A limb-fitting centre needs a right arm prosthesis for adults who have lost the arm above the elbow: a socket, a powered elbow and wrist, and a hand with moving fingers, steered by signals from the remaining muscles. Wearers want to lift shopping, grip odd shapes and eat at a table unaided. One healthy hand puts the arm on, sets it and looks after it. With a flat battery the forearm must still come down when its wearer wants it to.

The stump measures 100 by 86 mm at the armpit and is 135 mm long; the shoulder's top lies 122 mm above the armpit. Two electrodes, 27 x 18 x 9.5 mm and 7.2 V, lie over biceps and triceps. The hand comes off without tools at the 50 mm quick-disconnect wrist, with its four-way coaxial contact, that the centre's other hands use. The arm charges from a 12 V medical adapter and must be dead meanwhile. It meets rain and splashes, but no immersion.

The maker is an orthopaedic workshop with a small machine room. It can pay for a few simple moulds only, and one technician assembles each arm.

| Target or limit | Value |
|---|---|
| Yearly volume | 60 |
| Lift, load in mid-palm | 6 kg |
| Holding that load | without current |
| Elbow travel | at least 115° |
| Elbow speed, unloaded | at least 200°/s |
| Powered wrist rotation | endless, at least 60°/s |
| Pinch, thumb against two fingers | at least 30 N, held without current |
| Full-load lifts per charge | at least 150 |
| Whole arm | at most 3 kg |
| Forearm, width and depth | at most 90 mm |
| Palm across the knuckles | at most 95 mm |
| Materials and bought parts | at most €8,000 per arm |

# The design

**What the arm has to bear**

- The load lies 280 mm of forearm, 30 mm of wrist and 60 mm of palm from the elbow: 6 x 9.81 x 0.37 = 21.8 Nm with the forearm level, its worst place.
- Arm and load hang on the shoulder: (2.3 + 6) x 9.81 = 81 N.
- Speed and lift pull the elbow's gearing in opposite directions. That decides the drive.

**Decisions**

1. **A soft socket inside a stiff one.** A single rigid laminate would have to be laid up afresh whenever the stump changes. Here a 2.4 mm polyethylene inner socket, flattened on four sides so that it can't turn on the limb, comes out after the taped shoulder pad, four screws and the valve. Round it stands a core of two vacuum-formed ABS halves, bound by one wound strand of glass roving that takes the hoop load. An outer ABS frame carries a shoulder cap, and a foam pad in it bears the 81 N.

2. **Upper-arm rotation by hand.** A motor would add mass, and the wearer has a hand free. A bronze band, squeezed by one set screw, gives friction over ±80°.

3. **One elbow motor with a variable ratio.** A fixed gear for 200°/s from 7,500 rpm is 225:1. At 8.7 mNm/A and 65% efficiency, 21.8 Nm then takes 17 A, which heats the motor five times as much as the 7.5 A that 515:1 asks. A shifting two-speed gearbox interrupts the drive under load. So a 14 mm tyre on the motor runs on the face of a 51 mm disc, and a small servo slides it between 8 and 23.8 mm radius, for 1.14 to 3.4:1. A 1.5:1 belt and a strain wave set (101:1 as mounted) follow. The total is 173 to 515:1, which gives 260°/s in high gear and takes 7.5 A for the lift in low gear.

4. **The tyre must not slip before the motor stalls.** The controller's 9.3 A give 81 mNm, or 11.6 N at the tyre. A wave spring presses the disc with 100 N, less 26 N per mm of wear and give. At the end of its 1 mm float, 74 N x 0.25 friction = 18 N still hold. The tyre is dry cotton phenolic on hardened, ground stainless steel. A printed case keeps splashes off both.

5. **The reduction sits in the elbow ball.** The bought size 14 strain wave set gives 100:1 in one stage within a 68 mm ball, so the forearm stays slim. Six M4 screws at about 5 kN and 0.15 friction, on an 8.5 mm radius, hold 38 Nm. The brake can load the joint further, so two hardened dowels share the torque. A six-lobed spline on the tempered 42CrMo4 axle passes it into the inner frame side.

6. **Holding and lowering without current.** A spring-applied brake of 0.32 Nm on the disc's shaft holds 0.32 x 1.5 x 101 = 48 Nm at the elbow, and doesn't depend on the tyre. A lever in the underside frees it for as long as a fingertip holds it back.

7. **A spring carries the forearm's own weight.** I estimate that weight at 2.7 Nm when level, still to be tested; left to the motor, it would raise the lift's current to 8.4 A. A cord over an eccentric track fits the spring's pull to the angle, and a handwheel trims it.

8. **Frame and shell.** Two 3 mm sides of 7075 aluminium, 45 mm apart, hold the drive. Ahead of them the 2.5 mm nylon shell carries the hand. It is open below for the lower panel, and under the upper one it is partly cut away and elsewhere only 1.2 mm thick, so its strength there is to be tested.

9. **Travel ends on metal.** Lugs on the axle stop in the elbow core at 15° and 145° of flexion. The upper panel is rubber, notched for the turntable's ring and dished for the socket, so neither is struck first.

10. **Wrist.** A 47 rpm gearmotor and a 45:13 gear pair turn the bought coupling at 81°/s. The coaxial plug allows endless turns. Tilt is set by hand and locks at 0° and ±30°.

11. **One motor per digit.** A single hand motor needs a differential before the fingers can close round an odd shape. Four 12 mm motors fit side by side, as the fingers' centre lines are still 13.5 mm apart at the motors' rear ends; the fifth lies in the thumb. Each turns an M3 x 0.35 screw. Its slope of 0.040 lies below its friction of 0.069, so the grip stays without current. A finger's 1.7 Nm over 94 mm give 18 N, and two give 36 N. The thumb stands on its locked screw with about 270 N, on a thrust bearing for 600 N.

12. **Covers are printed.** There are 25 different nylon pieces. Moulds at €4,000 each would cost €100,000, or €1,670 per arm in the first year, a fifth of the price aim. Laser-sintered PA12 needs none, and takes clips, bosses and channels in one piece. Six moulds remain, for the rubber skins and pads and the foam shoulder pad, besides the forms for five vacuum-formed socket pieces.

**Making**

- Vacuum-formed and trimmed: socket walls, inner socket.
- Laser-sintered: ball, forearm shell, lower panel, finger and thumb segments.
- Milled or turned in aluminium: elbow core, frame, wrist, palm chassis, knuckle blocks.
- Turned in steel or bronze: axle, shafts, pivots, nuts.
- Laser-cut in stainless steel: the fingers' coupling links, the thumb's links and flat plates.
- Bought: motors, strain wave set, brake, bearings, belt, quick-disconnect wrist, electrodes, valve, battery.

**Cables**

- Four thin wires run from the socket's board down the turntable and across the elbow's axis to the main board.
- Supply and two signal lines pass through the coaxial plug to the hand board.
- The electrodes' leads are 330 mm long, so they are plugged in while the inner socket lies beside the arm.

**Assembly and service**

1. Build the elbow core with axle and gear set; close the ball halves round it.
2. Add the inner frame side with its brake, then slide in the bulkhead with motor, battery and balancer.
3. Fit disc, wave spring, outer frame side and belt.
4. Add main board, shields, turntable, shell and panels.
5. Fit rotator and wrist, then build the hand on its chassis.
6. Wind the socket, bond it on its ring, and screw in the inner socket; valve and shoulder pad come last.

For a new tyre the drive slides out to the front, while disc, brake and belt stay in place.

**Check against the brief**

- Volume of 60: no printed cover needs a mould; the technician's hours per arm are to be tested. Whether the workshop can pay for the six moulds and the forms stays open until they are quoted; the pleated thumb boot's mould isn't simple, so the boot should be printed in a soft elastomer instead, if tests show that its folds last.
- Lift of 6 kg: the elbow has 27 Nm against 21.8. This is a short-time load, as the gear set is rated at 10 Nm. The tyre's friction, socket, turntable, forearm shell, wrist and palm are to be tested.
- Holding without current: the elbow's brake has 48 Nm against 21.8; the whole arm is to be tested.
- Elbow travel: met, 130° against 115°. Speed: met, 260°/s against 200°/s.
- Wrist: met, endless at 81°/s against 60°/s.
- Pinch: 36 N by calculation, and self-locking; to be tested.
- Lifts per charge: 150 x 7.5 A x 7.2 V x 2 s = 16 kJ of the pack's 47 kJ. The hand's share is to be tested.
- Mass: estimated at 2.3 kg; to be weighed.
- Forearm: met, 76 mm wide and under 80 mm deep, against 90 mm. Palm: met, under 86 mm against 95 mm.
- Stump, shoulder and electrodes: the socket is shaped to the given sizes; comfort is to be tested on the wearer. The frame has holes for a chest strap, which isn't part of the arm.
- Flat battery: not met yet. The lever frees the brake, but the balanced forearm must then be pushed down by hand against the gearing's friction and, when nearly straight, 0.6 Nm of surplus lift from the spring, and the wearer's one healthy hand is already at the lever, close to the elbow. Before any arm goes to a wearer, the brake needs a second grip near the wrist, sunk below the skin as the lever is, so that no knock drops a load; the same hand can then hold it and push there, and the force this takes is to be tested. Still to be worked out is the link from that grip to the lever. It has to swing the lever toward the elbow, so a cord that is pulled toward the wrist can't hook on the lever itself; it would need an ear on the lever's ring, across the brake's axis from the lever. The link must also pass the bulkhead and the battery, leave the lever usable by itself, and let the drive still slide out for a new tyre. The model doesn't have this second grip yet. Hand off without tools: not sure yet. A full turn frees it, but the coupling's detents slip at 4 Nm and the rotator's back-stop at 1.2 x 45/13 = 4.15 Nm; softer detents or a stronger back-stop must widen that gap. The centre must say whether its other hands understand the two signal lines.
- One-handed use, eating and odd shapes: not shown; wearers have to try putting the arm on, setting and cleaning it, and eating with it.
- Dead while charging: met, as the charging socket's break contact opens the switch line.
- Rain and splashes: to be tested. The handwheel's window and the lever's slot are open, so the boards need a coating, which isn't specified yet. Nothing is sealed against immersion.
- Price: not costed; before release, quotes must be added up against the €8,000. Printed covers, formed socket walls and bought gearing serve it.

Trade-offs that I accept: the forearm has no free swing, so the motor moves it in walking. The motor's steady bearing has the shortest life and is changed with the wheel. The shoulder cap is 194 mm from front to back, which is bulky under a coat. Only three digits tighten at a time, to keep the hand under 4 A.

design.py (build123d, millimetres) builds the pieces and their assembly, and ends with product, the parts list, where each made piece names the folder of its shop programs. Its other words: bodies: what moves as one, the first standing still; joins: how the copies of a body hold; joints: a tree, each at 0 in the pose drawn; stops: copies that meet at the end of a range; loops: pins that close a linkage; couples: gears, screws, belts and cables; followers: pushed along until they touch; springs: their two ends; cables: drawn only; order: each copy with the way it comes from, and how far; show: about six seconds of the product at work; stands: false if it is held, hung or bolted down; mounted: what a wall, door or bench holds; slings: cloth or cord fast to two bodies; yearly: how many are made in a year; spec: the ratings, loads, sizes and flows of such a product; drives: what moves each axis; tools: tool points with their payload; harnesses: wires and cables with their ends, holds and runs, cut to length; tolerances: datums, sizes and fits that matter, by piece. Part 1 of 5:

FILE: design.py
"""Right above-elbow myoelectric prosthesis: socket, friction turntable, powered elbow, wrist rotator, flexion wrist and five-motor hand.

Every link's own frame has x toward the fingertips. Arm links have y forward and z outward, the hand y toward the thumb and z out of its back,
fingers and thumb y out of their backs. Round pieces stand along their own z.
"""
import functools
import math
from bisect import bisect
from itertools import accumulate

from build123d import *


# ---- Skeleton and pose
ELBOW_HEIGHT = 34
UPPER_SLOPE, ELBOW_BEND = -40, 77  # of the ring's axis, and of the forearm from it
STUMP_SLOPE, FLEXION = -15, (15, 145)  # the upper arm leans forward of the ring's axis; flexion counts from the upper arm
ELBOW_RANGE = [a + STUMP_SLOPE for a in FLEXION]
ELBOW_FORWARD = 6  # of the turntable's axis
TURNTABLE_SWING = 80  # each way
FOREARM_LENGTH, WRIST_PIVOT, WRIST_LENGTH = 280, 20, 30
WRIST_ROLL, WRIST_STEP = 18, 30
FAN_CENTRE, FAN_RADIUS, FAN_FIRST, FAN_STEP = (-151.5, 15), 250, 2, -4.5  # the knuckles lie on an arc
FAN = [FAN_FIRST + k * FAN_STEP for k in range(4)]
KNUCKLE_HEIGHT = 5
FINGER_BEND, FINGER_RANGE = {"index": 34, "middle": 48, "ring": 48, "little": 48}, 90
SWING_AXIS, SWING_LATERAL, SWING_RANGE = (15, -21), 23, 68
THUMB_PIVOT, THUMB_OPEN, THUMB_RANGE = (15.5, 29), 33, 30

# ---- Socket. Rows: x, y0, y1, z0, z1, fullness, widest line
SOCKET = [(-427, -42, 152, -67, 67, 2, 0), (-295, -38, 154, -68, 68, 2, 0), (-260, -39, 147, -67, 67, 2, 0), (-230, -42, 133, -65, 65, 2, 0), (-200, -46, 115, -63, 63, 2, 0),
          (-175, -50, 103, -61, 61, 2, 0), (-143, -55, 94, -59, 59, (2, 2.3), 0), (-109, -57, 83, -55, 55, (2, 2.7), 0), (-83, -55, 68, -51, 51, (2, 2.8), 0), (-65, -49, 52, -46, 46, (2, 2.5), 0),
          (-52, -42, 42, -40, 40, (2, 2.2), 0), (-41, -34, 34, -34, 34, 2, 0), (-20, -18, 20, -22, 22, 2, 0)]
SOCKET_DOME, SOCKET_WALL, SOCKET_DRAFT = 100, 1.8, 2
CORE_INSET, CORE_WALL, CORE_END, COLLAR_END = 2.8, 1.4, -49, -62  # the wound core, inside the frame
SOCKET_WINDOW = [(-329, -26, 6), (-268, 37, 60), (-238, 66, 30), (-215, 80, 15), (-196, 122), (-62, 122), (-51, 32, 20), (-51, -29, 6), (-72, -43, 30), (-140, -38, 100), (-215, -31, 100)]  # corners, with their radii
MEDIAL_WINDOW, FRONT_STRUT = [(-222, -12, 20), (-196, 82, 20), (-82, 44, 20), (-82, -32, 20)], 6
CAP_EDGE, STRAP_HOLES = -18, [(-301, -9), (-276, -9)]  # above the armpit only the outer side goes on, as a shoulder cap
ARMPIT, CORE_BRIM = [(130, -2), (-50, -2, 30), (-120, 88)], [(130, -2), (66, -2, 30), (-84, 92, 15), (-120, 62)]  # forward of the stump's axis, and above the liner's brim
SHOULDER_HEIGHT, SHOULDER, PAD_FOOT = 122, (65, 78), [(-305, 170), (-305, 35, 20), (-375, -60)]  # its top above the armpit, its half depth and its width
ROVING, STAY_WIDTH, RESIN, BOND = (1.6, 0.35), 3.5, 0.05, 0.1
# The winding. Degrees round the core, from the front over the outer side; for each layer, x at these places in some of its turns
STATIONS = (0, 22.5, 45, 67.5, 90, 112.5, 135, 157.5, 180, 225, 270, 315)
DOWN_TURNS = {0: (-187, -195, -202, -214, -234, -262, -293, -312, -296, -250, -223, -201), 5: (-162, -171, -182, -195, -214, -238, -267, -282, -267, -225, -197, -175),
              10: (-143, -150, -157, -168, -181, -199, -220, -233, -226, -195, -168, -150), 15: (-127, -131, -135, -141, -150, -163, -180, -191, -188, -163, -137, -128),
              21: (-104, -103, -101, -102, -105, -115, -130, -141, -140, -122, -102, -102), 27: (-68, -61, -57, -57, -61, -72, -90, -98, -96, -80, -66, -68)}
UP_TURNS = {0: (-76, -82, -87, -91, -93, -94, -96, -95, -88, -72, -68, -73), 5: (-96, -101, -108, -115, -120, -123, -126, -126, -120, -105, -98, -96),
            10: (-111, -119, -128, -138, -147, -155, -164, -167, -160, -142, -128, -117), 15: (-127, -138, -151, -166, -181, -195, -209, -215, -205, -180, -160, -138),
            20: (-146, -157, -169, -185, -205, -228, -254, -267, -252, -217, -192, -162), 26: (-172, -180, -194, -217, -243, -268, -299, -317, -300, -253, -225, -190)}
VALVE_GAP = 17  # the turns part by so much to each side of the valve
STAYS = {"front": [(140, -261), (119, -207), (96, -161), (75, -119), (56, -90), (34, -70)], "middle": [(139, -222), (122, -185), (109, -149), (99, -106), (88, -57)],
         "rear": [(138, -160), (127, -129), (121, -97), (129, -70), (127, -58), (115, -55), (104, -58), (104, -65), (117, -68)]}  # degrees round the core, and x
CLEAT, CLEATS = (21, 3, 1), [(70, -217, 58), (37, -187, 44), (59, -127, 14), (98, -142, 42), (69, -92, -5)]  # degrees round the core, x, slope
LINER_AT, LINER_FLANGE = (-230, 44), (72, 55)  # the middle of its brim, at the armpit
LINER_SECTION, LINER_DEPTH, LINER_TAPER, LINER_END_R, LINER_FLARE_R, LINER_WALL = (100, 86, 32), 135, 3, 22, 7, 2.4
CRADLE_WALL, CRADLE_DEPTHS, DECK_T, DECK_DEPTH, CRADLE_RIBS = 1.8, (50, 125), 3, 14, (35, 145)
VALVE_DEPTH, VALVE_D, VALVE_HOLE, VALVE_FLANGE, VALVE_NUT, VALVE_SEAL = 100, 14, 14.5, 22, (6, 23), (1, 0.8)  # on the inner side; its seal, free and squeezed
LINER_GRIP, GASKET = 0.18, (3, 2)  # by which the contacts stretch their holes; their gasket, free and squeezed
LINER_SCREWS = [(x, y) for x in (-62, 62) for y in (-17, 17)]
ELECTRODE, ELECTRODE_DEPTH, CONTACT_D, CONTACTS = (27, 18, 9.5), 65, 6, [(-9, 0), (0, 0), (9, 0)]  # over biceps and triceps

# ---- Turntable, by height above the elbow's axis
RING_D, RING_FOOT, RING_TOP, RING_GROOVES = 68, 20, 41, (24.5, 28, 31.5)
SPIGOT_D, SPIGOT_TOP, TIE_GROOVES = 62, 53, (43.5, 48.5)
RING_BORE, BAND_SEAT_D, HUB_D = 58, 50, 46
CORE_TOP, RING_WEB = 26, (28.6, 34.4)
HUB_TOP, CLAMP_T = RING_WEB[1] + 0.05, 3.42
STOP_PIN_R, STOP_PIN_D = 27.2, 3
NECK_SCREWS = [(y, z) for y in (-8.5, 8.5) for z in (-10.5, 3.5)]  # in the ball's frame
HUB_SCREWS = [(y + ELBOW_FORWARD, -z) for y, z in NECK_SCREWS]
HUB_CABLE, SNAP_GROOVE, BARB_HEIGHT, BARB_RAMP = (-15.5, 11), (38.6, 40.6), 0.5, 30
HOUSING_TOP, INPUT_BOARD_Z, INPUT_BOARD_D, INPUT_SCREWS = 66, 69, 42, [(0, -16), (0, 16)]

# ---- Elbow, by distance outward along its axis
BALL_R, BALL_WALL, BALL_FLAT, CAP_R, CAP_FACE = 34, 1.8, 22, 13.5, 33.5
SHIELD_GAP, SHIELD_WALL = 0.25, 1.2
NECK_TOP, NECK_FOOT, NECK_TIPS = (-30, -8, 34.7), (13.8, 13, 32), 16  # its upper circle's centre and radius; its lower one's distance from the axis, tilt and radius; where it runs out in front
BALL_SCREWS = [(-19, -4.5), (-19, 4.5)]  # in the ring's frame
SPLINE_D, SPLINE_PILOT, SPLINE_Z, SPLINE_PCD, SPLINE_SCREWS = 50, 38, (8.5, 14.5), 44, 8  # size 14 strain wave set
CUP_Z, CUP_BOSS, CUP_PILOT, CUP_PCD, CUP_SCREWS, CUP_RING_T = -9, 2.4, 11, 17, 6, 1.52
CUP_PIN, CUP_PIN_HEAD, CUP_PIN_PCD, CUP_PIN_DEPTH = (3, 6), (2.95, 2.5), 18.5, 3.9  # two dowels, at the size 14 flexspline's pin holes
MAIN_BEARING_Z, LID_TOP, DRUM_R, AXLE_END = (16, 21), 17, 22, -26.5
AXLE_LOBES, LOBE_TIP, LOBE_HOLLOW, LOBE_PLAY = 6, (16.5, 2.1), (12, 1.7), 0.05  # the spline on the axle's end: diameter across, and radius
FRAME_IN, FRAME_OUT, FRAME_BOSS, ARM_R, ARM_END_R, ARM_SLOPE = 22.5, 25.5, 20.7, 11.5, 12.2, -35
OUTER_ARM_HOLLOW, INNER_ARM_HOLLOW, HUB_RELIEF = (28, -2, 4), (28, 26.5, 26), 0.4  # centre and radius; the inner side's hub stands clear of the bearing's outer ring
CORE_FLOOR, STOP_LUG, STOP_LUG_SLOPE = -13, (15.2, 3.3), -sum(ELBOW_RANGE) / 2  # centre and radius of its tip
BELT_CENTRES, BELT_SLOPE, BELT_Z, BELT_WIDTH, PULLEY_TEETH = 70.5, -8, 26.7, 4, (21, 14)
BELT_PITCH, BELT_BACK = 3, 1.27  # 3GT
IDLER_AT, IDLER_SHIFT = (41, -2.8), 0.6  # it tensions the belt and keeps it under the ring at full flexion
SHELL_SCREWS, SHELL_RAIL, SHELL_KEY = [(30, -24.5), (76, -27.7)], (22, 84, -16.6), (95, 113, -14.5, -2.5)  # behind the lower panel
SENSOR_R, CABLE_ENTRY, CORD_ANCHOR, CORD_Z = 17, -105, (-22, -2.5), -1.5
CAP_SCREW, CAP_TONGUE_T, IDLER_NUT_DEPTH, IDLER_KEY = (15, -18.3), 3, 1, 2  # under the shell

# ---- Variator and balancer, in the drive's frame: from the friction disc's centre, x along the motor; none of it is seen
DRIVE_SLOPE = 9
DISC_D, DISC_Z, WHEEL_AT, WHEEL_TRAVEL = 51, (16, 18.2), 16, (8, 23.8)
DISC_BEARINGS, DISC_FLOAT, PRELOAD_SPRING, PRELOAD_TURNS, PRELOAD_WAVES, PRELOAD_STRIP = (18.5, -19.7), 1, (14.6, 17.8, 2.2), 5, 3.5, 0.33
HUB_BEARING, HUB_SHOULDER_D, DISC_BOSS_D, DISC_LEAD_IN = (12, 18, 4), 13.6, 22, 0.4  # bearing 6701, on the disc's hub
DISC_SHAFT_D, DISC_SEAT_D, DISC_SEAT_BLEND = 5, 6, 1.5
DISC_BORE, DISC_BOSS_BORE, DISC_TOP = DISC_SEAT_D - 0.02, HUB_BEARING[1] + 0.02, DISC_BEARINGS[0] + HUB_BEARING[2]
GUIDE_RODS, GUIDE_ROD, STEADY_X, STEADY_BACK, FORK_AT = [(13, 8), (-11, 10.5)], (5, 40), (2.7, 5.7), 2, 4.05
TYRE_BORE, TYRE_D, TYRE_WIDTH, TYRE_TREAD, TYRE_CROWN, WHEEL_COLLAR, WHEEL_NECK = 9, 14, 4, 3.4, 50, 10.4, 7.6
CASE_WALL, CASE_GAP, CASE_Z, CASE_MOUTH, CASE_SUMP = 1, 0.7, (14.4, 19), (-15, 13), (-6, -16, 18.3)  # inside sizes
CASE_SCREWS, CASE_SCREW_Z, CASE_POST_D = [(-29.3, 1), (28, -17.5)], 23.6, 5.5
BULKHEAD_X, BULKHEAD_SCREWS = (35, 43), (-18, 8)
MOTOR_AT, MOTOR_D, MOTOR_LENGTH, MOTOR_PCD, MOTOR_HEX = (0, 9), 24, 40, 17, 4
SERVO_AT, BALANCER_AT, BATTERY_AT, BATTERY = (14.5, -3), (-27, 2), (-8, -14.4), (37, 19, 51.5)
BATTERY_X, CABLE_TIE = BULKHEAD_X[1] + 1, (43, -9)
BRAKE_D, BRAKE_LENGTH, BRAKE_PCD = 39, 14, 30
LEVER_Z, LEVER_REACH, LEVER_HALF, LEVER_THROW = (6.6, 9), 34, 2, 15  # the brake's hand release
LEVER_DISH, LEVER_FLOOR, LEVER_EYE, LEVER_POST, LEVER_SPRING = (-15, 9.5, -20, -10.5), 29.5, (0, -23), (25, -19.5), (4, 0.45)
CORD_PULLEY_AT, CORD_PULLEY_R, CORD_D = (-30, -15), 15, 1.2
CAM_R, CAM_THROW, CAM_START, CORD_MOUTHS = 10, 5.5, 100, (125, -60)  # the pulley's eccentric track, and where it points with the arm straight
CORD_PIN, CORD_PIN_Z, CORD_PIN_INSET, CORD_PIN_LEAD = (3, 8), (-6.75, -2.25), 4.5, (35, -35)
HANDWHEEL_X, HANDWHEEL_D, HANDWHEEL_END_D, HANDWHEEL_LENGTH, HANDWHEEL_TURNS = 9, 24, 16, 18, 5  # each way
FLUTES, FLUTE_D, FLUTE_DEPTH = 12, 4, 0.6
SEAT_X, BALANCER_SPRING, CAP_LENGTH, CAP_PIN_Z = 49.5, (13.7, 2, 85.3), 8, 3.5
CATCH_X, CATCH_SLOPE, CATCH_PIN = 169, 45, (3, 20)  # 2 beyond the cap's travel
CARRIER_SCREWS, CARRIER_SINKS = [(-18.5, 7), (-29, -13)], (2.6, 0)  # the first head lies sunk, clear of the variator's case
PORTS_X, PORTS_Y, PORTS_Z, PORT_NOSES, PORT_REACH = (52, 64), -31.5, 15, (5, 4), 7  # charging socket and switch; their noses end in the skin
MAIN_BOARD_X, MAIN_BOARD_Y, MAIN_BOARD, MAIN_SCREWS = 215.5, 1.4, (66, 40), [(-25, 0.8), (20, -2)]
ANCHOR_TAILS, TAIL_ROOM = [(-24, -17.5), (-24, -4.5)], (4.4, 2.5)  # the motor socket's two anchor pins stand out under the board

# ---- Sockets on the boards: x, y, turn
INPUT_SOCKETS = {"J1": (-9, 0, 90), "J2": (14, 0, 90), "J3": (-15.5, 0, -90)}
MAIN_SOCKETS = {"J1": (-20, 14, 90), "J2": (-19, -7.5, 90), "J3": (4.5, -9.5, 90), "J4": (4.5, 0.5, 90), "J5": (18, 15.5, 90), "J6": (12, 13.4, 90), "J7": (4.5, 9.5, 90),
                "J8": (11.5, -15.9, 90), "J9": (28.5, 10, 90), "J10": (28, -11, 90), "J11": (19.6, -16.8, 0)}
HAND_SOCKETS = {"J1": (29.4, 23.6, -90), "J2": (29.4, 14.6, -90), "J3": (29.4, -11.6, -90), "J4": (29.4, -20.6, -90), "J5": (55.1, 24, 90), "J6": (31.2, 1.5, -90), "J7": (46.5, 15.5, 90)}

# ---- Forearm. Rows: x, half width twice, bottom, top, fullness above and below, widest line
FOREARM = [(-14, -29, 29, -30, 6, (3, 2.4), -8), (-7, -33, 33, -37, 11, (3.2, 2.4), -8), (2, -35, 35, -43, 15, (3.4, 2.4), -8), (21, -37, 37, -48, 21, (3.4, 2.4), -8),
           (55, -38, 38, -49, 26, (3.1, 2.4), -8), (94, -37, 37, -46, 29, (2.7, 2.4), -8), (131, -34, 34, -42, 28, (2.4, 2.3), -7), (160, -31, 31, -37, 27, (2.2, 2.2), -5),
           (188, -29, 29, -32, 26.5, 2.1, -3), (215, -27, 27, -28.5, 26, 2, -1), (250, -25.5, 25.5, -26, 25.5, 2, 0), (280, -25, 25, -25, 25, 2, 0)]
SHELL_WALL, PANEL_T, SEAM, SHELL_START = 2.5, 1.2, 0.2, 12
UPPER_PANEL_EDGE = [(0, -9), (11, -8), (46, -2), (92, 11), (118, 22), (133, 32)]
LOWER_PANEL_EDGE = [(-20, -17), (-1, -18), (32, -20), (64, -23), (119, -27), (148, -32), (166, -42)]
SHELL_MOUTH = [(SHELL_START, 40), (SHELL_START, -9.5), (5, -16), (1, -21), (-10, -35), (-10, -60)]
CROOK = [(0, 33.3), (27, 33.3, 18), (43, 24, 20), (52, 9, 14)]  # the upper panel's notch for the ring
CROOK_DISH = [(27, 30), (43, 52), (60.5, 72), (77.5, 95), (88.5, 120)]  # radius and height on the turntable's axis: the socket lies in it at full flexion
CROOK_OPENING = [(40, 29), (84, 28, 40), (110, 19, 30), (123, 6, 8)]  # in the shell, under the dish
SCOOP_AT, SCOOP, SCOOP_WALL = (21, -43, 8), (16.5, 11), 1.4  # the handwheel's scoop in the drive's frame: its radius and its depth
WHEEL_WINDOW = (5.6, 24, -4.4, 6)

# ---- Wrist, by distance from the forearm's end; x toward the thumb, y out of the hand's back
WRIST_RING_D, WRIST_RING_BACK = 45, -26
INSERT_D, INSERT_Z, CAGE_D, CAGE_Z, CAGE_PCD, CAGE_SPIGOT = 40, (-13.2, -0.2), 33, (-9.4, 1.1), 22, 14  # the quick-disconnect wrist
RING_SCREW_Z, RING_SCREW_R, RING_SCREW_TURNS, RING_SCREW_RUNOUT = -20.5, 25.2, (205, 275, 345), 1.5  # on the inner side
GEAR_MODULE, GEAR_TEETH, PINION_TEETH, GEAR_SHIFT, GEAR_Z, GEAR_WIDTH, GEAR_PCD, GEAR_POST = 0.5, 45, 13, 0.3, -22.6, 7, 16, 11
GEAR_PIN_HOLE = 2.48  # a press fit for 2.5 pins
ROTATOR_TURN, ROTATOR_D, ROTATOR_LENGTH, ROTATOR_HEX, ROTATOR_BACK, ROTATOR_PCD, PLATE_T = 241, 14, 44, 3, -27.9, 32, 1.9
COLLAR_TOP, BASE_D, BASE_TOP, CHEEK_X, CHEEK_R = 7.5, 38, 14.4, (11.6, 15.5), 4.5
BASE_SCREWS = [(x, y) for x in (-13.8, 13.8) for y in (-7.8, 7.8)]
SLIDER_Z, SLIDER_T, SLIDER_TRAVEL, LOCK_EDGE, BUTTON_Y, BUTTON_WIDTH = 12.75, 1.52, 3.2, -6, 22, 14
LOCK_SPRING, LOCK_SPRING_AT = (3, 0.35, 8), (-17.5, 12.85)
ROCKER_R, ROCKER_HALF, ROCKER_TOP, WRIST_PLATE_D = 10.5, 8, 27, 46
ROCKER_SCREWS = [(x, y) for x in (-5.3, 5.3) for y in (-7, 7)]

# ---- Hand
PALM = [(0.2, -23, 23, -22, 22, (2, 2), 3), (8, -29, 30, -23, 22.5, (2.2, 2.4), 3), (19, -34.5, 36, -23.5, 22.5, (2.4, 2.9), 3), (35, -38.5, 38, -23.5, 21, (2.7, 3.5), 3),
        (52, -42, 38, -23, 19, (3, 4.2), 3), (70, -45, 38, -21.5, 16, (3.4, 5), 3), (84, -46.5, 37.5, -20.5, 14, (3.6, 5), 3)]
PALM_SEAM, BACK_WALL, SKIN_T, PALM_WALL = 5, 1.8, 1.4, 1.2
RIB_HEIGHT, RIB_WIDTH, RIB_FIRST, RIB_PITCH, LONG_RIBS, SHORT_RIBS = 0.5, 3.8, 73.5, 7.4, 3, 2
COVER_LUGS, COVER_STUDS, STUD_D = (25, 45, 65), [(12, -11), (38, -14)], 4.8
BUTTON_AT, BUTTON, BUTTON_NECK, BUTTON_DISH = (50, -7), (11, 8.5), (9, 1.1), (7, 5, 0.4)  # the program button
CHASSIS_Z, FLANGE_T, THUMB_TIE = (-13.3, -10.8), 4, (43, 14.2)
FLANGE_HALF, FLANGE_CHEEK, KEEL = 13, (10.8, 2.7), (66, -7, 3.5, -17)
BOARD_POST_R, COVER_POST_R, COVER_POST_D, HAND_BOARD_Z, HAND_BOARD_X, HAND_BOARD_Y = 206, 217, 5.5, 2.7, (26, 58.5), (-26, 30)
ACTUATOR_D, ACTUATOR_LENGTH, NOSE_D, NOSE_PITCH, NOSE_LENGTH, LEAD, SERVO_LEAD = 12, 30.5, 8, 0.75, 3.5, 0.35, 0.5

# ---- Finger, from the knuckle's pivot
FIRST_LENGTH, OUTER_LENGTHS, TIP_LENGTH, TIP_BEND = 38, {"short": 13, "medium": 25, "long": 33}, 23, 20
LINK_ROOT, LINK_END, DRIVE_PIN, SLOT_END = (4.2, 4.2), (4.2, -3.4), (7.5, -7.5), (14, -4)
SCREW_Y, DRIVE_LINK, NUT_D, NUT_LENGTH, NOSE_X = -9.3, 13, 6, 23.3, -44
BLOCK_X, BLOCK_FOOT, BLOCK_SCREWS = (-25, -17, -12), CHASSIS_Z[1] - KNUCKLE_HEIGHT, [(-18.5, -6.3), (-18.5, 6.3)]
LUG_HALF, OUTER_LUG_HALF, OUTER_LUG_R, SLOT_HALF, CHANNEL_HALF, LINK_T = 4, 3, 4.8, 1.25, 4.9, 2.28
PIVOT_D, PIVOT_LENGTH, MIDDLE_PIVOT_LENGTH, PIN_D, RUN, TIGHT = 3.5, 12.8, 10.4, 2, 0.03, 0.006
CHANNEL_ROOF = [(-8, 7.9), (34.2, 3.7)]
SPRING_PIN, SPRING_POST, SPRING_Z, FINGER_SPRING = (9, 0.6), (32.5, 1.7), 3.05, (3.4, 0.35)
LINK_LENGTH = math.hypot(FIRST_LENGTH + LINK_END[0] - LINK_ROOT[0], LINK_END[1] - LINK_ROOT[1])
FIRST_SEGMENT = [(-6, -7.7, 7.7, -19, 8.2, (2.5, 3.2), 0), (7, -7.6, 7.6, -19, 8.3, (2.5, 3.2), 0), (16, -6.7, 6.7, -17, 7.3, (2.6, 3.2), 0), (25, -6.1, 6.1, -12, 6.1, (2.6, 3), 0),
                 (32, -6.3, 6.3, -8, 5.7, 2.5, 0), (43.1, -6.4, 6.4, -6.5, 5.4, 2.3, 0)]
FINGERTIP = [(-4, -5, 5, -3.8, 3.8, 2.5, 0), (5, -6.3, 6.3, -5.8, 5, 2.5, 0), (11, -6.5, 6.5, -6.2, 4.8, 2.5, 0), (TIP_LENGTH, -6.1, 6.1, -5.4, 4.3, 2.5, 0)]
PAD_START, PAD_BED, PAD_HEEL_R = 4.2, -1, 5.5
PARTING = (0.4, 0.3)  # width and depth of the seam along the middle of the outer segments and the thumb

# ---- Thumb, from its flexion pivot
THUMB = [(-5, -9, 9, -19, 6, 4, -7), (12, -10, 10, -19.5, 4.5, 3, -7), (31, -10.8, 10.8, -20, 4.5, 2.4, -8), (48, -10.5, 10.5, -19.5, 5.5, 2.3, -8),
         (64, -9.2, 9.2, -19, 1.5, 2.5, -8), (75, -8.6, 8.6, -18.5, 0, 3, -8), (86, -8.6, 8.6, -18, 0, 3.5, -8)]
THUMB_TIP = [(3, -8.5, 8.5, -13, 3, 2.8, -4), (10, -10.3, 10.3, -13, 2.5, (2.5, 4), -4), (31, -10.3, 10.3, -11.5, 0.5, (2.3, 5), -4)]
THUMB_SCREW_Y, THUMB_ANCHOR, THUMB_NOSE_X, THUMB_SLEEVE, THUMB_SPINDLE = -8.5, (-4.7, -12.1), 32.5, 20, 13
THUMB_NUT_D, THUMB_NUT_LENGTH, THUMB_PIN_D, THUMB_DRIVE_LINK, THUMB_EYE_R = 7, 16.5, 2.5, 14, 2.8
THUMB_JOINT, THUMB_TIP_BEND, THUMB_PIVOT_LENGTH = (80, -4.5), 20, 17
STAY_PINS, THUMB_PAD_START, THUMB_PAD_BED = [(70, -12.5), (81, -14)], 11, -4.3
VENTS, VENT_FIRST, VENT_PITCH, VENT_SPINE, THUMB_WINDOW = 5, 36, 4.6, 7, (75.6, -9.2, 1.9)
GRIP_RIBS, GRIP_FIRST, GRIP_PITCH, THUMB_NOTCH, THUMB_NAIL = 8, 41, 3, (70.5, 3), (22, 7.5, 6)
BRACKET_X, BRACKET_HALF, BRACKET_HUB_R, LUG_T = (11, 21.8), 5.5, 6, 4
PLUNGER_D, PLUNGER_LENGTH, DETENT_BALL, DETENT_DEPTH = 8, 16, 4.5, 1.2
THUMB_SWITCH_AT, MAGNET_AT = (20, 26.7), (18.5, 11.5)
BOOT = [(-6, -43, 6, -15.5, 15.5, 2.3, 0), (24, -46, 10.5, -15.5, 15.5, 2.3, 0), (32, -44, 12.5, -15.3, 15.3, 2.4, 0), (40, -38, 10, -14.8, 14.8, 2.5, 0), (48, -31.5, 6, -14, 14, 2.5, 0),
        (56, -30.5, 2, -12.9, 12.9, 2.5, 0), (68, -34.5, -3, -12.3, 12.3, 2.4, 0)]
BOOT_SLOPE, CUFF_X = 55, 31
CUFF_WIDTH, CUFF_GROOVE = 3, 0.8
FOLD_CENTRE, FOLD_SLOPES = (66, 14), (131, 143, 155, 168, 181, 192)  # the folds fan out from the web
BOOT_WALL, BOOT_RIM, FOLD_DEPTH, FOLD_WIDTH, BOOT_WINDOW = 1, 2, 3.2, 1, (5.5, 46, 4, 31)


# ---------------------------------------------------------------- Sculpted bodies
def section(x, y0, y1, z0, z1, n, mid, slope, side):
    """The outline across X at x: y0 to y1 wide at height mid, z0 to z1 high. n: 2 an ellipse, 3 full, 6 nearly square; (above, below) if they differ. Both halves lean in from mid by slope, the draft."""
    y, half, edges = (y0 + y1) / 2, (y1 - y0) / 2, []
    for high, power in zip((z1 - mid, z0 - mid), n if isinstance(n, tuple) else (n, n)):
        if abs(high) < 1e-6:
            edges.append(Edge.make_line((x, y1, mid), (x, y0, mid)))
            continue
        lean = min(slope * abs(high), 0.6 * half)
        turns = [k * math.pi / 400 for k in range(401)]
        rise = [abs(math.sin(t)) ** (2 / power) if 0 < k < 400 else 0 for k, t in enumerate(turns)]
        fine = [Vector(x, y + (half - lean * r) * math.copysign(abs(math.cos(t)) ** (2 / power), math.cos(t)), mid + high * r) for t, r in zip(turns, rise)]
        run = [0, *accumulate((b - a).length for a, b in zip(fine, fine[1:]))]
        spots = [(bisect(run, s := run[-1] * k / 12) - 1, s) for k in range(1, 12)]
        points = [fine[0], *(fine[i] + (fine[i + 1] - fine[i]) * ((s - run[i]) / (run[i + 1] - run[i])) for i, s in spots), fine[-1]]
        ways = [Vector(0, -lean, way * high).normalized() * (run[-1] / 12) for way in (1, -1)]
        edges.append(Edge.make_spline(points, ways, parameters=list(range(13)), scale=False))
    return Wire([edges[side < 0], Edge.make_line((x, y0, mid), (x, y1, mid))] if side else edges)


def rounded(s, depth, how):
    """Rows that close the end s over depth: a "dome", a barrel about "y" or "z" (which narrows at its tip, for draft), or "flat" with an edge of that radius."""
    x, y0, y1, z0, z1, n, mid = s
    y, out = (y0 + y1) / 2, []
    for f in (0.12, 0.2, 0.3, 0.4, 0.5, 0.6, 0.7, 0.8, 0.87, 0.93, 0.97, 0.99, 1):
        fy, fz = {"dome": (f, f), "y": (1, f), "z": (f, 1 - (1 - f) ** 4 * 1.3), "flat": (1, 1)}[how]
        edge = abs(depth) * (1 - f) * (how == "flat")
        out.append((x + depth * (1 - math.sqrt(1 - f * f)), y + (y0 - y) * fy + edge, y + (y1 - y) * fy - edge, mid + (z0 - mid) * fz + edge, mid + (z1 - mid) * fz - edge, n, mid))
    return out


def even(rows):
    """Rows at even steps, on curves that pass through the given ones and never overshoot them: a loft through uneven sections bulges."""
    flat = [(*r[:5], *(r[5] if isinstance(r[5], tuple) else (r[5], r[5])), r[6]) for r in rows]
    steps = [math.hypot(b[0] - a[0], max(abs(v - u) for u, v in zip(a[1:5], b[1:5]))) for a, b in zip(flat, flat[1:])]
    rates = [[(v - u) / h for u, v in zip(a, b)] for a, b, h in zip(flat, flat[1:], steps)]
    slopes = [rates[0], *([2 * p * q / (p + q) if p * q > 0 else 0 for p, q in zip(a, b)] for a, b in zip(rates, rates[1:])), rates[-1]]
    out, count = [], min(max(round(sum(steps) / 15), 20), 40)
    for i in range(count):
        s, k = i * sum(steps) / (count - 1), 0
        while k < len(steps) - 1 and s > steps[k]:
            s, k = s - steps[k], k + 1
        t, h = s / steps[k], steps[k]
        r = [(1 + 2 * t) * (1 - t) ** 2 * a + t * (1 - t) ** 2 * h * p + t * t * (3 - 2 * t) * b + t * t * (t - 1) * h * q for a, b, p, q in zip(flat[k], flat[k + 1], slopes[k], slopes[k + 1])]
        out.append((*r[:5], (r[5], r[6]), r[7]))
    return out


def laid(rows, wall, start, end, past):
    rows = [(*r[:5], r[5] if len(r) > 5 else 2.5, r[6] if len(r) > 6 else (r[3] + r[4]) / 2) for r in rows]
    if wall:
        slope = lambda k, i: (rows[min(k + 1, len(rows) - 1)][i] - rows[max(k - 1, 0)][i]) / (rows[min(k + 1, len(rows) - 1)][0] - rows[max(k - 1, 0)][0])
        rows = [(r[0], *(r[i] + wall * math.hypot(1, slope(k, i)) * (1 if i % 2 else -1) for i in range(1, 5)), *r[5:]) for k, r in enumerate(rows)]
    for way, how in ((1, start), (-1, end)):
        first, rest = (rows[0], rows[1:]) if way > 0 else (rows[-1], rows[-2::-1])
        first = (first[0] + way * (wall if how else -past * bool(wall)), *first[1:])
        rows = ((rounded(first, way * max(how[0] - wall, 1), how[1]) if how else [first]) + rest)[::way]
    return even(rows)


def body(rows, wall=0.0, start=None, end=None, side=0, past=1.0, draft=0, at=Plane.XY):
    """A smooth solid along X through rows (x, y0, y1, z0, z1, n, mid); n and mid may be left off; mid = z0 (a flat bottom) is for solid bodies with square or dome ends only.
    start, end: (depth, "dome", "y", "z" or "flat") closes that end inside the first or last x, round or with an edge radius, and the next row lies further in than depth; None cuts it square and leaves it open.
    With wall: the room inside, which runs past an open end. side: 1 or -1 gives only what lies above or below mid; a room then reaches 1 past it, so that a half shell is the one less the other. at: where X, Y and Z lie."""
    rows = [(*r[:6], r[6] - side * bool(wall)) for r in laid(rows, wall, start, end, past)]
    near = [(rows[max(k - 1, 0)], rows[min(k + 1, len(rows) - 1)]) for k in range(len(rows))]
    steep = [min(math.hypot(1, max(abs(b[1] - a[1]), abs(b[2] - a[2])) / (b[0] - a[0])), 4) for a, b in near]
    return Solid.make_loft([at * section(*r, math.tan(math.radians(draft)) * s, side) for r, s in zip(rows, steep)])


# ---------------------------------------------------------------- Sketches and features
ADD, CUT, KEEP = Mode.ADD, Mode.SUBTRACT, Mode.INTERSECT
X, Y, Z = Vector(1, 0, 0), Vector(0, 1, 0), Vector(0, 0, 1)
UPRIGHT = Plane(origin=(0, 0, 0), x_dir=X, z_dir=Y)  # rows whose height lies along y
COARSE = {1.6: 0.35, 2: 0.4, 2.5: 0.45, 3: 0.5, 4: 0.7, 6: 1, 8: 1.25}
CLEAR = {2: 2.2, 2.5: 2.7, 3: 3.4, 4: 4.5}
DRILL_AHEAD = 0.6  # of the reamer, in a blind hole


def polar(r, angle, centre=(0, 0)):
    return centre[0] + r * math.cos(math.radians(angle)), centre[1] + r * math.sin(math.radians(angle))


def heading(a, b):
    return math.degrees(math.atan2(b[1] - a[1], b[0] - a[0]))


def swung(point, angle, centre=(0, 0)):
    """A point of a frame that lies at centre and is turned by angle."""
    return polar(math.hypot(*point), heading((0, 0), point) + angle, centre)


def bolt_circle(d, count, first=0):
    return [polar(d / 2, first + 360 * k / count) for k in range(count)]


def outline(*corners):
    """A sketch through corners (x, y), or (x, y, radius) where they are rounded."""
    with BuildSketch(mode=Mode.PRIVATE) as sketch:
        Polygon(*[c[:2] for c in corners], align=None)
        for c in corners:
            if len(c) > 2:
                fillet(sketch.vertices().sort_by_distance((*c[:2], 0))[0], c[2])
    return sketch.sketch


def oblong(x0, x1, y0, y1, *radius):
    return outline((x0, y0, *radius), (x1, y0, *radius), (x1, y1, *radius), (x0, y1, *radius))


def contour(*circles):
    """A sketch like a belt laid anticlockwise round circles (x, y, radius); a negative radius is a hollow."""
    normals = [heading(a, b) - math.degrees(math.acos((a[2] - b[2]) / math.dist(a[:2], b[:2]))) for a, b in zip(circles, circles[1:] + circles[:1])]
    with BuildSketch(mode=Mode.PRIVATE) as sketch:
        with BuildLine():
            for k, c in enumerate(circles):
                come, go, after = normals[k - 1], normals[k], circles[(k + 1) % len(circles)]
                wrap = (go - come) % 360 if c[2] > 0 else -((come - go) % 360)
                ThreePointArc(*[polar(c[2], come + wrap * t, c) for t in (0, 0.5, 1)])
                Line(polar(c[2], go, c), polar(after[2], go, after))
        make_face()
    return sketch.sketch


def beside(points, far, shift=0.0):
    """A sketch of all that lies between a smooth edge and the line y = far."""
    points = [(x, y + shift) for x, y in points]
    with BuildSketch(mode=Mode.PRIVATE) as sketch:
        with BuildLine():
            Spline(*points)
            Polyline(points[-1], (points[-1][0], far), (points[0][0], far), points[0])
        make_face()
    return sketch.sketch


def hexagon(across_flats):
    return outline(*bolt_circle(across_flats / math.cos(math.pi / 6), 6))


def gear_outline(teeth, shift):
    """Involute teeth of 20 degrees, the first on +x, with 0.04 of backlash."""
    pitch = GEAR_MODULE * teeth / 2
    base, root, tip = pitch * math.cos(math.radians(20)), pitch + (shift - 1.25) * GEAR_MODULE, pitch + (shift + 1) * GEAR_MODULE
    involute = lambda r: math.tan(a := math.acos(min(base / r, 1))) - a
    half = lambda r: math.degrees(((math.pi / 2 + 2 * shift * math.tan(math.radians(20))) * GEAR_MODULE - 0.04) / (2 * pitch) + involute(pitch) - involute(r))
    flank = [root, (root + pitch) / 2, pitch, (pitch + tip) / 2, tip]
    return outline(*[polar(r, 360 * k / teeth + side * half(r)) for k in range(teeth) for side in (-1, 1) for r in flank[::-side]])


def pad(sketch, start, end, plane=Plane.XY, mode=ADD):
    """Extrudes a sketch between two distances from a plane."""
    return extrude(plane.offset(start) * sketch, amount=end - start, dir=plane.z_dir, mode=mode)


def cut(sketch, start, end, plane=Plane.XY):
    pad(sketch, start, end, plane, CUT)


def bosses(points, d, start, end, plane=Plane.XY, mode=ADD):
    with BuildSketch(mode=Mode.PRIVATE) as sketch:
        with Locations(*points):
            Circle(d / 2)
    return pad(sketch.sketch, start, end, plane, mode)


def holes(points, d, start, end, plane=Plane.XY):
    bosses(points, d, start, end, plane, CUT)


def turn(*profile, at=Location(), mode=ADD):
    """Revolves a profile of (diameter, z) about z."""
    revolve(at * (Plane.XZ * outline(*[(d / 2, z) for d, z in profile])), Axis.Z.located(at), mode=mode)


def along(at, way, x_dir=None):
    """The place of a round piece whose z points along way."""
    return Location(Plane(origin=at, x_dir=x_dir, z_dir=way))


def countersunk(points, way, d, depth):
    """Clearance holes for ISO 10642 screws whose heads lie flush at points and look along way."""
    head = 2.24 * d
    for at in points:
        turn((0, 3), (head, 3), (head, 0), (CLEAR[d], (CLEAR[d] - head) / 2), (CLEAR[d], -depth), (0, -depth), at=along(at, way), mode=CUT)


def thread(d, at, way, length, male=False, pitch=None):
    return {"male": male, "d": d, "pitch": pitch or COARSE[d], "from": list(at), "to": list(Vector(at) + way * length)}


def tapped(threads, runout=3):
    """Cuts tapped holes at their major diameter; the tap drill goes some pitches further."""
    for t in threads:
        run = Vector(t["to"]) - Vector(t["from"])
        core, deep = t["d"] - t["pitch"], run.length + runout * t["pitch"]
        turn((0, 0), (t["d"], 0), (t["d"], run.length), (core, run.length), (core, deep), (0, deep), at=along(t["from"], run), mode=CUT)


CENTRE = [(0, 0)]
DISC_AT = polar(BELT_CENTRES, BELT_SLOPE)
ROTATOR_AT = polar(GEAR_MODULE * (GEAR_TEETH + PINION_TEETH) / 2, ROTATOR_TURN)
RING_SCREW_WAYS = [Vector(*polar(1, a)) for a in RING_SCREW_TURNS]
THREADS = {}  # by piece

UPPER = Pos(0, 0, ELBOW_HEIGHT) * Rot(90, 0, 0) * Rot(0, 0, UPPER_SLOPE)
LIMB = UPPER * Pos(0, -ELBOW_FORWARD, 0)
LINER_IN_LIMB = along((*LINER_AT, 0), (*polar(1, STUMP_SLOPE), 0), (*polar(1, STUMP_SLOPE + 90), 0))  # z down the stump, x forward
LINER = LIMB * LINER_IN_LIMB
RING_IN_BALL = along((0, -ELBOW_FORWARD, 0), -X, Y)
RING = UPPER * RING_IN_BALL
FORE = UPPER * Rot(0, 0, ELBOW_BEND)
DRIVE_IN_FOREARM = Pos(*DISC_AT) * Rot(0, 0, DRIVE_SLOPE)
DRIVE = FORE * DRIVE_IN_FOREARM
WRIST = FORE * along((FOREARM_LENGTH, 0, 0), X, Y)
ROTOR = WRIST * Rot(0, 0, WRIST_ROLL)
HAND = FORE * Pos(FOREARM_LENGTH + WRIST_LENGTH, 0, 0) * Rot(WRIST_ROLL, 0, 0)
KNUCKLES_IN_HAND = [Pos(*polar(FAN_RADIUS, a, FAN_CENTRE), KNUCKLE_HEIGHT) * Rot(0, 0, a) * Rot(90, 0, 0) for a in FAN]
SWING_IN_HAND = Pos(0, *SWING_AXIS) * Rot(-SWING_LATERAL, 0, 0)
THUMB_IN_SWING = Pos(*THUMB_PIVOT) * Rot(0, 0, THUMB_OPEN)
SWING = HAND * SWING_IN_HAND
DIGIT = SWING * THUMB_IN_SWING


def in_forearm(x, y):
    """A point of the drive's frame, in the forearm's."""
    return swung((x, y), DRIVE_SLOPE, DISC_AT)


# ---------------------------------------------------------------- Socket
CONTACT_REACH = GASKET[1] + LINER_WALL + 0.8
ELECTRODE_BACK, ELECTRODE_LANE = ELECTRODE[2] - CONTACT_REACH, ELECTRODE[1] / 2 + 1.5


def on_liner(angle, depth, offset):
    """A place offset from the stump's front (0), back (180) or inner (270) flat: x down the stump, z outward."""
    half = LINER_SECTION[angle // 90 % 2] / 2 - depth * math.tan(math.radians(LINER_TAPER))
    return Rot(0, 0, angle) * Pos(half, 0, depth) * Rot(0, -LINER_TAPER, 0) * along((offset, 0, 0), X, Z)


ELECTRODE_PLACES = [on_liner(a, ELECTRODE_DEPTH, LINER_WALL + GASKET[1]) for a in (0, 180)]
VALVE_PLACE = on_liner(270, VALVE_DEPTH, 0)
VALVE_AT = tuple((LINER_IN_LIMB * VALVE_PLACE * Pos(0, 0, sum(VALVE_NUT) / 2)).position)[:2]


def stump(offset=0.0, brim=110):
    """The model of the stump, grown by offset, on a base of the radius brim. It is flattened on four sides, so that the socket can't turn on the limb."""
    (length, width, corner), grow = LINER_SECTION, offset * math.tan(math.radians(45 - LINER_TAPER / 2))
    with BuildPart(mode=Mode.PRIVATE) as part:
        with BuildSketch(Plane.XY.offset(offset)):
            RectangleRounded(length + 2 * grow, width + 2 * grow, corner + grow)
        extrude(amount=LINER_DEPTH, taper=LINER_TAPER)
        fillet(part.edges().group_by(Axis.Z)[-1], LINER_END_R + offset)
        bosses(CENTRE, 2 * brim, -10, offset)
        fillet(part.faces().filter_by(Plane.XY).sort_by(Axis.Z)[1].inner_wires()[0].edges(), LINER_FLARE_R - offset)
    return part.part


@functools.cache
def socket_body(inset=0.0):
    return body(SOCKET, inset, start=(SOCKET_DOME, "dome"), draft=SOCKET_DRAFT)


def over(edge):
    """A sketch of all that lies above an edge, which is given forward of the stump's axis and above the liner's brim."""
    return Pos(*LINER_AT) * Rot(0, 0, STUMP_SLOPE + 90) * outline(*edge, (edge[-1][0], 220), (edge[0][0], 220))


def socket_half(inset, wall, side):
    with BuildPart(mode=Mode.PRIVATE) as part:
        add(socket_body(inset))
        add(socket_body(inset + wall), mode=CUT)
        cut(oblong(-450, 0, -70, 170), -side * 80, side * BOND / 2)
        cut(oblong(-RING_TOP - BOND, 0, -70, 70), -80, 80)
    return part.part


def make_outer_socket():
    # The frame: shoulder cap, a strut in front and behind, and a window on the wound core
    with BuildPart() as part:
        add(socket_half(0, SOCKET_WALL, 1))
        cut(outline(*SOCKET_WINDOW), FRONT_STRUT, 80)
    return part.part


def make_medial_socket_half():
    with BuildPart() as part:
        add(socket_half(0, SOCKET_WALL, -1))
        cut(over(ARMPIT), -80, CAP_EDGE)
        cut(outline(*MEDIAL_WINDOW), -80, CAP_EDGE)
        holes(STRAP_HOLES, CLEAR[4], -200, 200, Plane.XZ)  # in front and behind, for the anchors of the wearer's chest strap
    return part.part

def core_half(side, brim):
    with BuildPart() as part:
        add(socket_half(CORE_INSET, CORE_WALL, side))
        cut(over(brim), -80, 80)
        cut(oblong(CORE_END, 0, -70, 70), -80, 80)
    return part.part


def make_lateral_core_half():
    return core_half(1, CORE_BRIM)


def make_medial_core_half():
    with BuildPart() as part:
        add(core_half(-1, ARMPIT))
        holes([VALVE_AT], VALVE_FLANGE + 2, -80, 0)
    return part.part


def make_socket_collar():
    # Bonded on the ring's spigot; core and frame are bonded on its two steps
    with BuildPart() as step:
        add(socket_body(SOCKET_WALL + BOND))
        holes(CENTRE, 400, -450, CORE_END + 0.3, Plane.YZ)
    with BuildPart() as part:
        add(socket_body(CORE_INSET + CORE_WALL + BOND))
        bosses(CENTRE, 200, COLLAR_END, CORE_END + 0.3, Plane.YZ, KEEP)
        add(step.part)
        turn((0, 0), (80, 0), (80, RING_TOP + 1.5), (SPIGOT_D + 2 * BOND, RING_TOP + 1.5), (SPIGOT_D + 2 * BOND, SPIGOT_TOP), (SPIGOT_D + 10, -COLLAR_END), (0, -COLLAR_END),
             at=along((0, 0, 0), -X), mode=CUT)
    return part.part


def make_socket_deck():
    # Bonded into the core; the liner's brim lies on it
    with BuildPart() as part:
        add(stump(LINER_WALL + CRADLE_WALL, 105))
        bosses(CENTRE, 220, 0, LINER_WALL + DECK_T)
        bosses(LINER_SCREWS, 10, 0, LINER_WALL + 8)
        add(stump(LINER_WALL, 120), mode=CUT)
        holes(CENTRE, 220, DECK_DEPTH, 2 * LINER_DEPTH)
        for place in ELECTRODE_PLACES:
            cut(oblong(-LINER_DEPTH, LINER_DEPTH, -ELECTRODE_LANE, ELECTRODE_LANE), -9, ELECTRODE_BACK, Plane(place))
        holes(LINER_SCREWS, 5, 0, LINER_WALL + 8)  # for heat-set inserts M4
        add(LINER_IN_LIMB.inverse() * socket_body(CORE_INSET + CORE_WALL + BOND), mode=KEEP)
    return part.part


def make_cradle():
    # The liner's lower half lies in it, and four ribs tie it to the core. Its end is open for the elbow's screws and plugs
    half, (mouth, end) = ELECTRODE_LANE, CRADLE_DEPTHS
    with BuildPart() as part:
        add(stump(LINER_WALL + CRADLE_WALL, 105))
        for a in CRADLE_RIBS:
            pad(Rot(0, 0, a) * oblong(-90, 90, -1.5, 1.5), end - 34, end)
        bosses(CENTRE, VALVE_FLANGE + 6, 0, 30, Plane(VALVE_PLACE))
        for place in ELECTRODE_PLACES:  # each electrode slides down a channel with its lead; the tapered floor presses it on its gasket, and bears the stump's push
            pad(oblong(-ELECTRODE_DEPTH, LINER_DEPTH, -half - CRADLE_WALL, half + CRADLE_WALL), -8, ELECTRODE_BACK + CRADLE_WALL, Plane(place))
            cut(oblong(-LINER_DEPTH, LINER_DEPTH, -half, half), -9, ELECTRODE_BACK, Plane(place))
        add(stump(LINER_WALL, 120), mode=CUT)
        bosses(CENTRE, 220, mouth, end, mode=KEEP)
        add(LINER_IN_LIMB.inverse() * socket_body(CORE_INSET + CORE_WALL + BOND), mode=KEEP)
        turn((0, 0), (VALVE_HOLE, 0), (VALVE_HOLE, VALVE_NUT[0]), (VALVE_FLANGE + 0.6, VALVE_NUT[0]), (VALVE_FLANGE + 0.6, 30), (0, 30), at=VALVE_PLACE, mode=CUT)
    return part.part


@functools.cache
def core_sides():
    """The core's lateral and medial face, and x at even steps along them."""
    faces = socket_body(CORE_INSET).faces().sort_by(SortBy.AREA)[-2:].sort_by(Axis.Z, reverse=True)
    return faces, [faces[0].position_at(0.5, k / 400).X for k in range(401)]


def on_core(angle, x):
    """A point of the core, so many degrees round it, and the way out of it there."""
    faces, marks = core_sides()
    k, (side, across) = bisect(marks, x) - 1, divmod(angle % 360 / 180, 1)
    spot = across, (k + (x - marks[k]) / (marks[k + 1] - marks[k])) / (len(marks) - 1)
    return faces[int(side)].position_at(*spot), faces[int(side)].normal_at(*spot)


def roving(path, width, run=12):
    """A flat strand laid on the core through places (degrees round it, x, layers under it)."""
    path = [Vector(p) for p in path]
    for _ in range(2):
        ends = [2 * path[0] - path[1], *path, 2 * path[-1] - path[-2]]
        path = [p for a, b, c, d in zip(ends, path, path[1:], ends[3:]) for p in (b, (9 * (b + c) - a - d) / 16)] + path[-1:]
    places, corners = [on_core(p.X, p.Y) for p in path], []
    for k, (at, out) in enumerate(places):
        side = (places[min(k + 1, len(path) - 1)][0] - places[max(k - 1, 0)][0]).cross(out).normalized() * width / 2
        foot = at + out * (RESIN + path[k].Z * (RESIN + ROVING[1]))
        corners.append([foot - side, foot + side, foot + side + out * ROVING[1], foot - side + out * ROVING[1]])
    faces = [Face(Wire.make_polygon(corners[k])) for k in (0, -1)]
    for k in range(0, len(path) - 1, run):
        rails = [Edge.make_spline(list(points), parameters=list(range(len(points)))) for points in zip(*corners[k:k + run + 1])]
        faces += [Face.make_surface_from_curves(rails[i - 1], rails[i]) for i in range(4)]
    with BuildPart() as part:
        add(Solid(Shell(faces)), clean=False)
    return part.part


def layer(turns):
    """Places of one layer of the winding; the turns between those given are evenly spaced."""
    valve, given = VALVE_AT[0], list(turns.items())
    rows = [[u + (v - u) * k / (last - first) for u, v in zip(a, b)] for (first, a), (last, b) in zip(given, given[1:]) for k in range(last - first)] + [given[-1][1]]
    parted = lambda x: x + math.copysign(VALVE_GAP, x - valve) * max(1 - abs(x - valve) / 70, 0)
    return [(360 * k + angle, parted(x) if angle == 270 else x) for k, row in enumerate(rows) for angle, x in zip(STATIONS, row)]


def make_lattice():
    # One strand of glass roving, wet with epoxy, is wound round the core from the brim to the collar and back. It binds the two halves, and takes the hoop load of the stump
    down = layer(DOWN_TURNS)
    return roving([(a, x, 0) for a, x in down] + [(a + 360 * (max(DOWN_TURNS) + 1), x, 1) for a, x in layer(UP_TURNS)], ROVING[0])


def stay(name):
    # Laid wet across the turns, so that they keep their pitch
    return roving([(*p, 2) for p in STAYS[name]], STAY_WIDTH)


def cleat_place(angle, x, slope):
    at, out = on_core(angle, x)
    return along(at + out * (2 * ROVING[1] + 3 * RESIN), out, X - out * out.X) * Rot(0, 0, -slope)


def make_cleat():
    # Bonded across three or four turns, where they would slip on the taper
    length, width, thick = CLEAT
    with BuildPart() as part:
        with BuildSketch():
            SlotOverall(length, width)
        extrude(amount=thick)
    return part.part


def make_inner_socket():
    # Soft sheet, vacuum-formed over the stump's model; the brim rolls outward, so that no edge meets the skin
    with BuildPart() as part:
        add(stump(LINER_WALL))
        add(stump(0, 120), mode=CUT)
        with BuildSketch():
            Ellipse(*LINER_FLANGE)
        extrude(amount=2 * LINER_DEPTH, mode=KEEP)
        holes(LINER_SCREWS, CLEAR[4], 0, LINER_WALL)
        for place in ELECTRODE_PLACES:
            holes(CONTACTS, CONTACT_D, -5, 1, Plane(place))
        holes(CENTRE, VALVE_HOLE, -1, LINER_WALL + 1, Plane(VALVE_PLACE))
    return part.part


def make_electrode_gasket():
    # Closed-cell foam round the three contacts, which keeps the suction
    length, width, _ = ELECTRODE
    with BuildPart() as part:
        pad(oblong(-length / 2 - 1, length / 2 + 1, -width / 2, width / 2, 3), 0, GASKET[0])
        holes(CONTACTS, CONTACT_D, 0, GASKET[0])
    return part.part


def shoulder():
    """The wearer's shoulder, on the stump's axis"""
    with BuildPart(mode=Mode.PRIVATE) as part:
        with BuildSketch(Plane.XZ):
            Ellipse(*SHOULDER)
            Rectangle(*SHOULDER, align=Align.MIN, mode=KEEP)
        revolve(axis=Axis.Z)
    return Pos(*polar(SHOULDER[0] - SHOULDER_HEIGHT, STUMP_SLOPE, LINER_AT), CAP_EDGE) * part.part


def make_shoulder_pad():
    # Firm foam fills the cap down to the shoulder, which so carries the arm and its load, 81 N at about 10 kPa
    with BuildPart() as part:
        add(socket_body(SOCKET_WALL + BOND))
        pad(outline(*PAD_FOOT, (-450, -60), (-450, 170)), CAP_EDGE + 1, 80, mode=KEEP)
        add(shoulder(), mode=CUT)
    return part.part


# ---------------------------------------------------------------- Elbow ball and forearm covers
def neck(gap):
    """The cone between the ring and the ball, grown by gap."""
    (x, y, top), (distance, tilt, foot) = NECK_TOP, NECK_FOOT
    with BuildPart(mode=Mode.PRIVATE) as part:
        with BuildSketch(Plane.YZ.offset(x)):
            with Locations((y, 0)):
                Circle(top + gap)
        with BuildSketch(Plane((*polar(gap - distance, tilt), 0), x_dir=(*polar(1, tilt + 90), 0), z_dir=(*polar(1, tilt), 0))):
            Circle(foot + gap)
        loft()
    return part.part


def make_ball_neck():
    # Bonded on the two halves, which it binds; the shields turn under its edge
    with BuildPart() as shields:
        Sphere(BALL_R + SHIELD_GAP)
        cut(oblong(-50, 50, -50, 50), -BALL_FLAT, BALL_FLAT)
    with BuildPart() as part:
        add(neck(0))
        pad(oblong(DECK_X, 0, -50, NECK_TIPS), -50, 50, mode=KEEP)
        Sphere(BALL_R + BOND, mode=CUT)
        add(shields.part, mode=CUT)
        holes(BALL_SCREWS, 6.6, RING_FOOT - 5.3, CORE_TOP, Plane(RING_IN_BALL))
    return part.part


def ball_body(inset):
    """The sphere about the elbow's axis, between the two shields and under the ring."""
    flat = BALL_FLAT - min(inset, 1.4)
    with BuildPart(mode=Mode.PRIVATE) as part:
        Sphere(BALL_R - inset, rotation=(0, 0, 180))
        pad(oblong(DECK_X + inset, 50, -50, 50), -flat, flat, mode=KEEP)
    return part.part


def ball_half(side):
    """The outer (1) or inner (-1) half of the ball."""
    span = lambda a, b: sorted((side * a, side * b))
    screw = [BALL_SCREWS[side < 0]]
    with BuildPart() as part:
        add(ball_body(0))
        cut(oblong(-50, 50, -50, 50), *span(-40, 0.05))
        add(ball_body(BALL_WALL), mode=CUT)
        cut(oblong(-20.5, 19, -19.5, 19.5, 2), -22, -17, Plane.YZ)  # the core passes through the deck
        bosses(screw, 6, RING_FOOT - 5, CORE_TOP, Plane(RING_IN_BALL))
        holes(screw, 1.75, RING_FOOT - 5, CORE_TOP, Plane(RING_IN_BALL))
        holes(CENTRE, 31 if side > 0 else 27, *span(19, BALL_FLAT))
        if side < 0:
            holes(CENTRE, 36.6, *span(19, MAIN_BEARING_Z[1] + 0.15))  # the angle sensor reads the pole ring through this wall
            holes([HUB_CABLE], 5.4, RING_FOOT - 4, RING_FOOT, Plane(RING_IN_BALL))
            holes(CENTRE, 3, -3, 3, Plane(CABLE_PORT))
            cut(outline((0, 0), *[polar(70, a) for a in CORD_SLOT]), CORD_Z - 1.5, 0)  # the balancer cord's slot
    return part.part


DECK_X, CORD_SLOT = 0.4 - RING_FOOT, (-44, 28, 100)
CABLE_PORT = along((*polar(21.3, CABLE_ENTRY), 0.7 - BALL_FLAT), (*polar(-1, CABLE_ENTRY), -1.1))


def make_outer_ball_half():
    return ball_half(1)


def make_inner_ball_half():
    return ball_half(-1)


def ball_shield(side):
    """Completes the ball round the cap. It turns with the forearm, whose shell hides the window for the frame's arm and the belt or the cable."""
    span = lambda a, b: sorted((side * a, side * b))
    with BuildPart() as part:
        Sphere(BALL_R)
        Sphere(BALL_R - SHIELD_WALL, mode=CUT)
        pad(oblong(-50, 50, -50, 50), *span(BALL_FLAT + SHIELD_GAP, 40), mode=KEEP)
        pad(contour((7, -15.6, 1.5), (*CAP_SCREW, 4.3), (9, -13.7, 1)), *span(FRAME_OUT, FRAME_OUT + CAP_TONGUE_T))  # one screw holds it on the frame
        cut(outline((0, 14.5), (0, -11.5), (30, -15.7), (30, -0.5)), *span(20, 40))
        cut(oblong(0, 40, -ARM_END_R - BOND, 0), *span(20, FRAME_OUT), Plane(Rot(0, 0, ARM_SLOPE + 2)))
        holes(CENTRE, 2 * (CAP_R + BOND), *span(20, 40))
        countersunk([(*CAP_SCREW, side * (FRAME_OUT + CAP_TONGUE_T))], Z * side, 3, CAP_TONGUE_T)
    return part.part


def make_outer_ball_shield():
    return ball_shield(1)


def make_inner_ball_shield():
    return ball_shield(-1)


def axle_cap(side):
    """A step in its skirt seats it on the frame's end; it is bonded into the shield."""
    span = lambda a, b: sorted((side * a, side * b))
    with BuildPart() as part:
        turn(*[(2 * r, side * z) for r, z in [(ARM_END_R + BOND, FRAME_OUT), (ARM_END_R + BOND, FRAME_IN), (CAP_R, FRAME_IN), (CAP_R, CAP_FACE), (0, CAP_FACE), (0, CAP_FACE - 1.4),
                                              (ARM_R, CAP_FACE - 1.4), (ARM_R, FRAME_OUT)]])
        fillet(part.edges().filter_by(GeomType.CIRCLE).sort_by(Axis.Z)[-(side > 0)], 1.5)
        cut(oblong(SHELL_START - SEAM, 20, -20, 20), *span(20, 40))
        cut(oblong(0, 20, -ARM_R - 3, ARM_END_R + BOND), *span(20, FRAME_OUT), Plane(Rot(0, 0, ARM_SLOPE)))  # the frame's arm
        cut(oblong(0, 20, -11.4, 9.5), *span(20, CAP_FACE - 1.4), Plane(Rot(0, 0, BELT_SLOPE)))  # the belt, or the cable
        if side < 0:
            cut(outline((0, 0), polar(25, 112), polar(40, 185), polar(25, 265)), *span(FRAME_OUT, CAP_FACE - 2.8))  # the cable from the ball
    return part.part


def make_outer_axle_cap():
    return axle_cap(1)


def make_inner_axle_cap():
    return axle_cap(-1)


@functools.cache
def forearm_body(inset=0.0):
    return body(FOREARM, inset, at=UPRIGHT)


def open_for_ball():
    """Trims a forearm cover round the ball and the caps."""
    cut(outline(*SHELL_MOUTH, (-30, -60), (-30, 40)), -50, 50)
    Sphere(BALL_R + 1.3, rotation=(0, 0, 180), mode=CUT)


def both_sides(edge):
    """A sketch between an edge of (x, z) and its mirror image."""
    return outline(*[(x, -z, *radius) for x, z, *radius in edge], *edge[::-1])
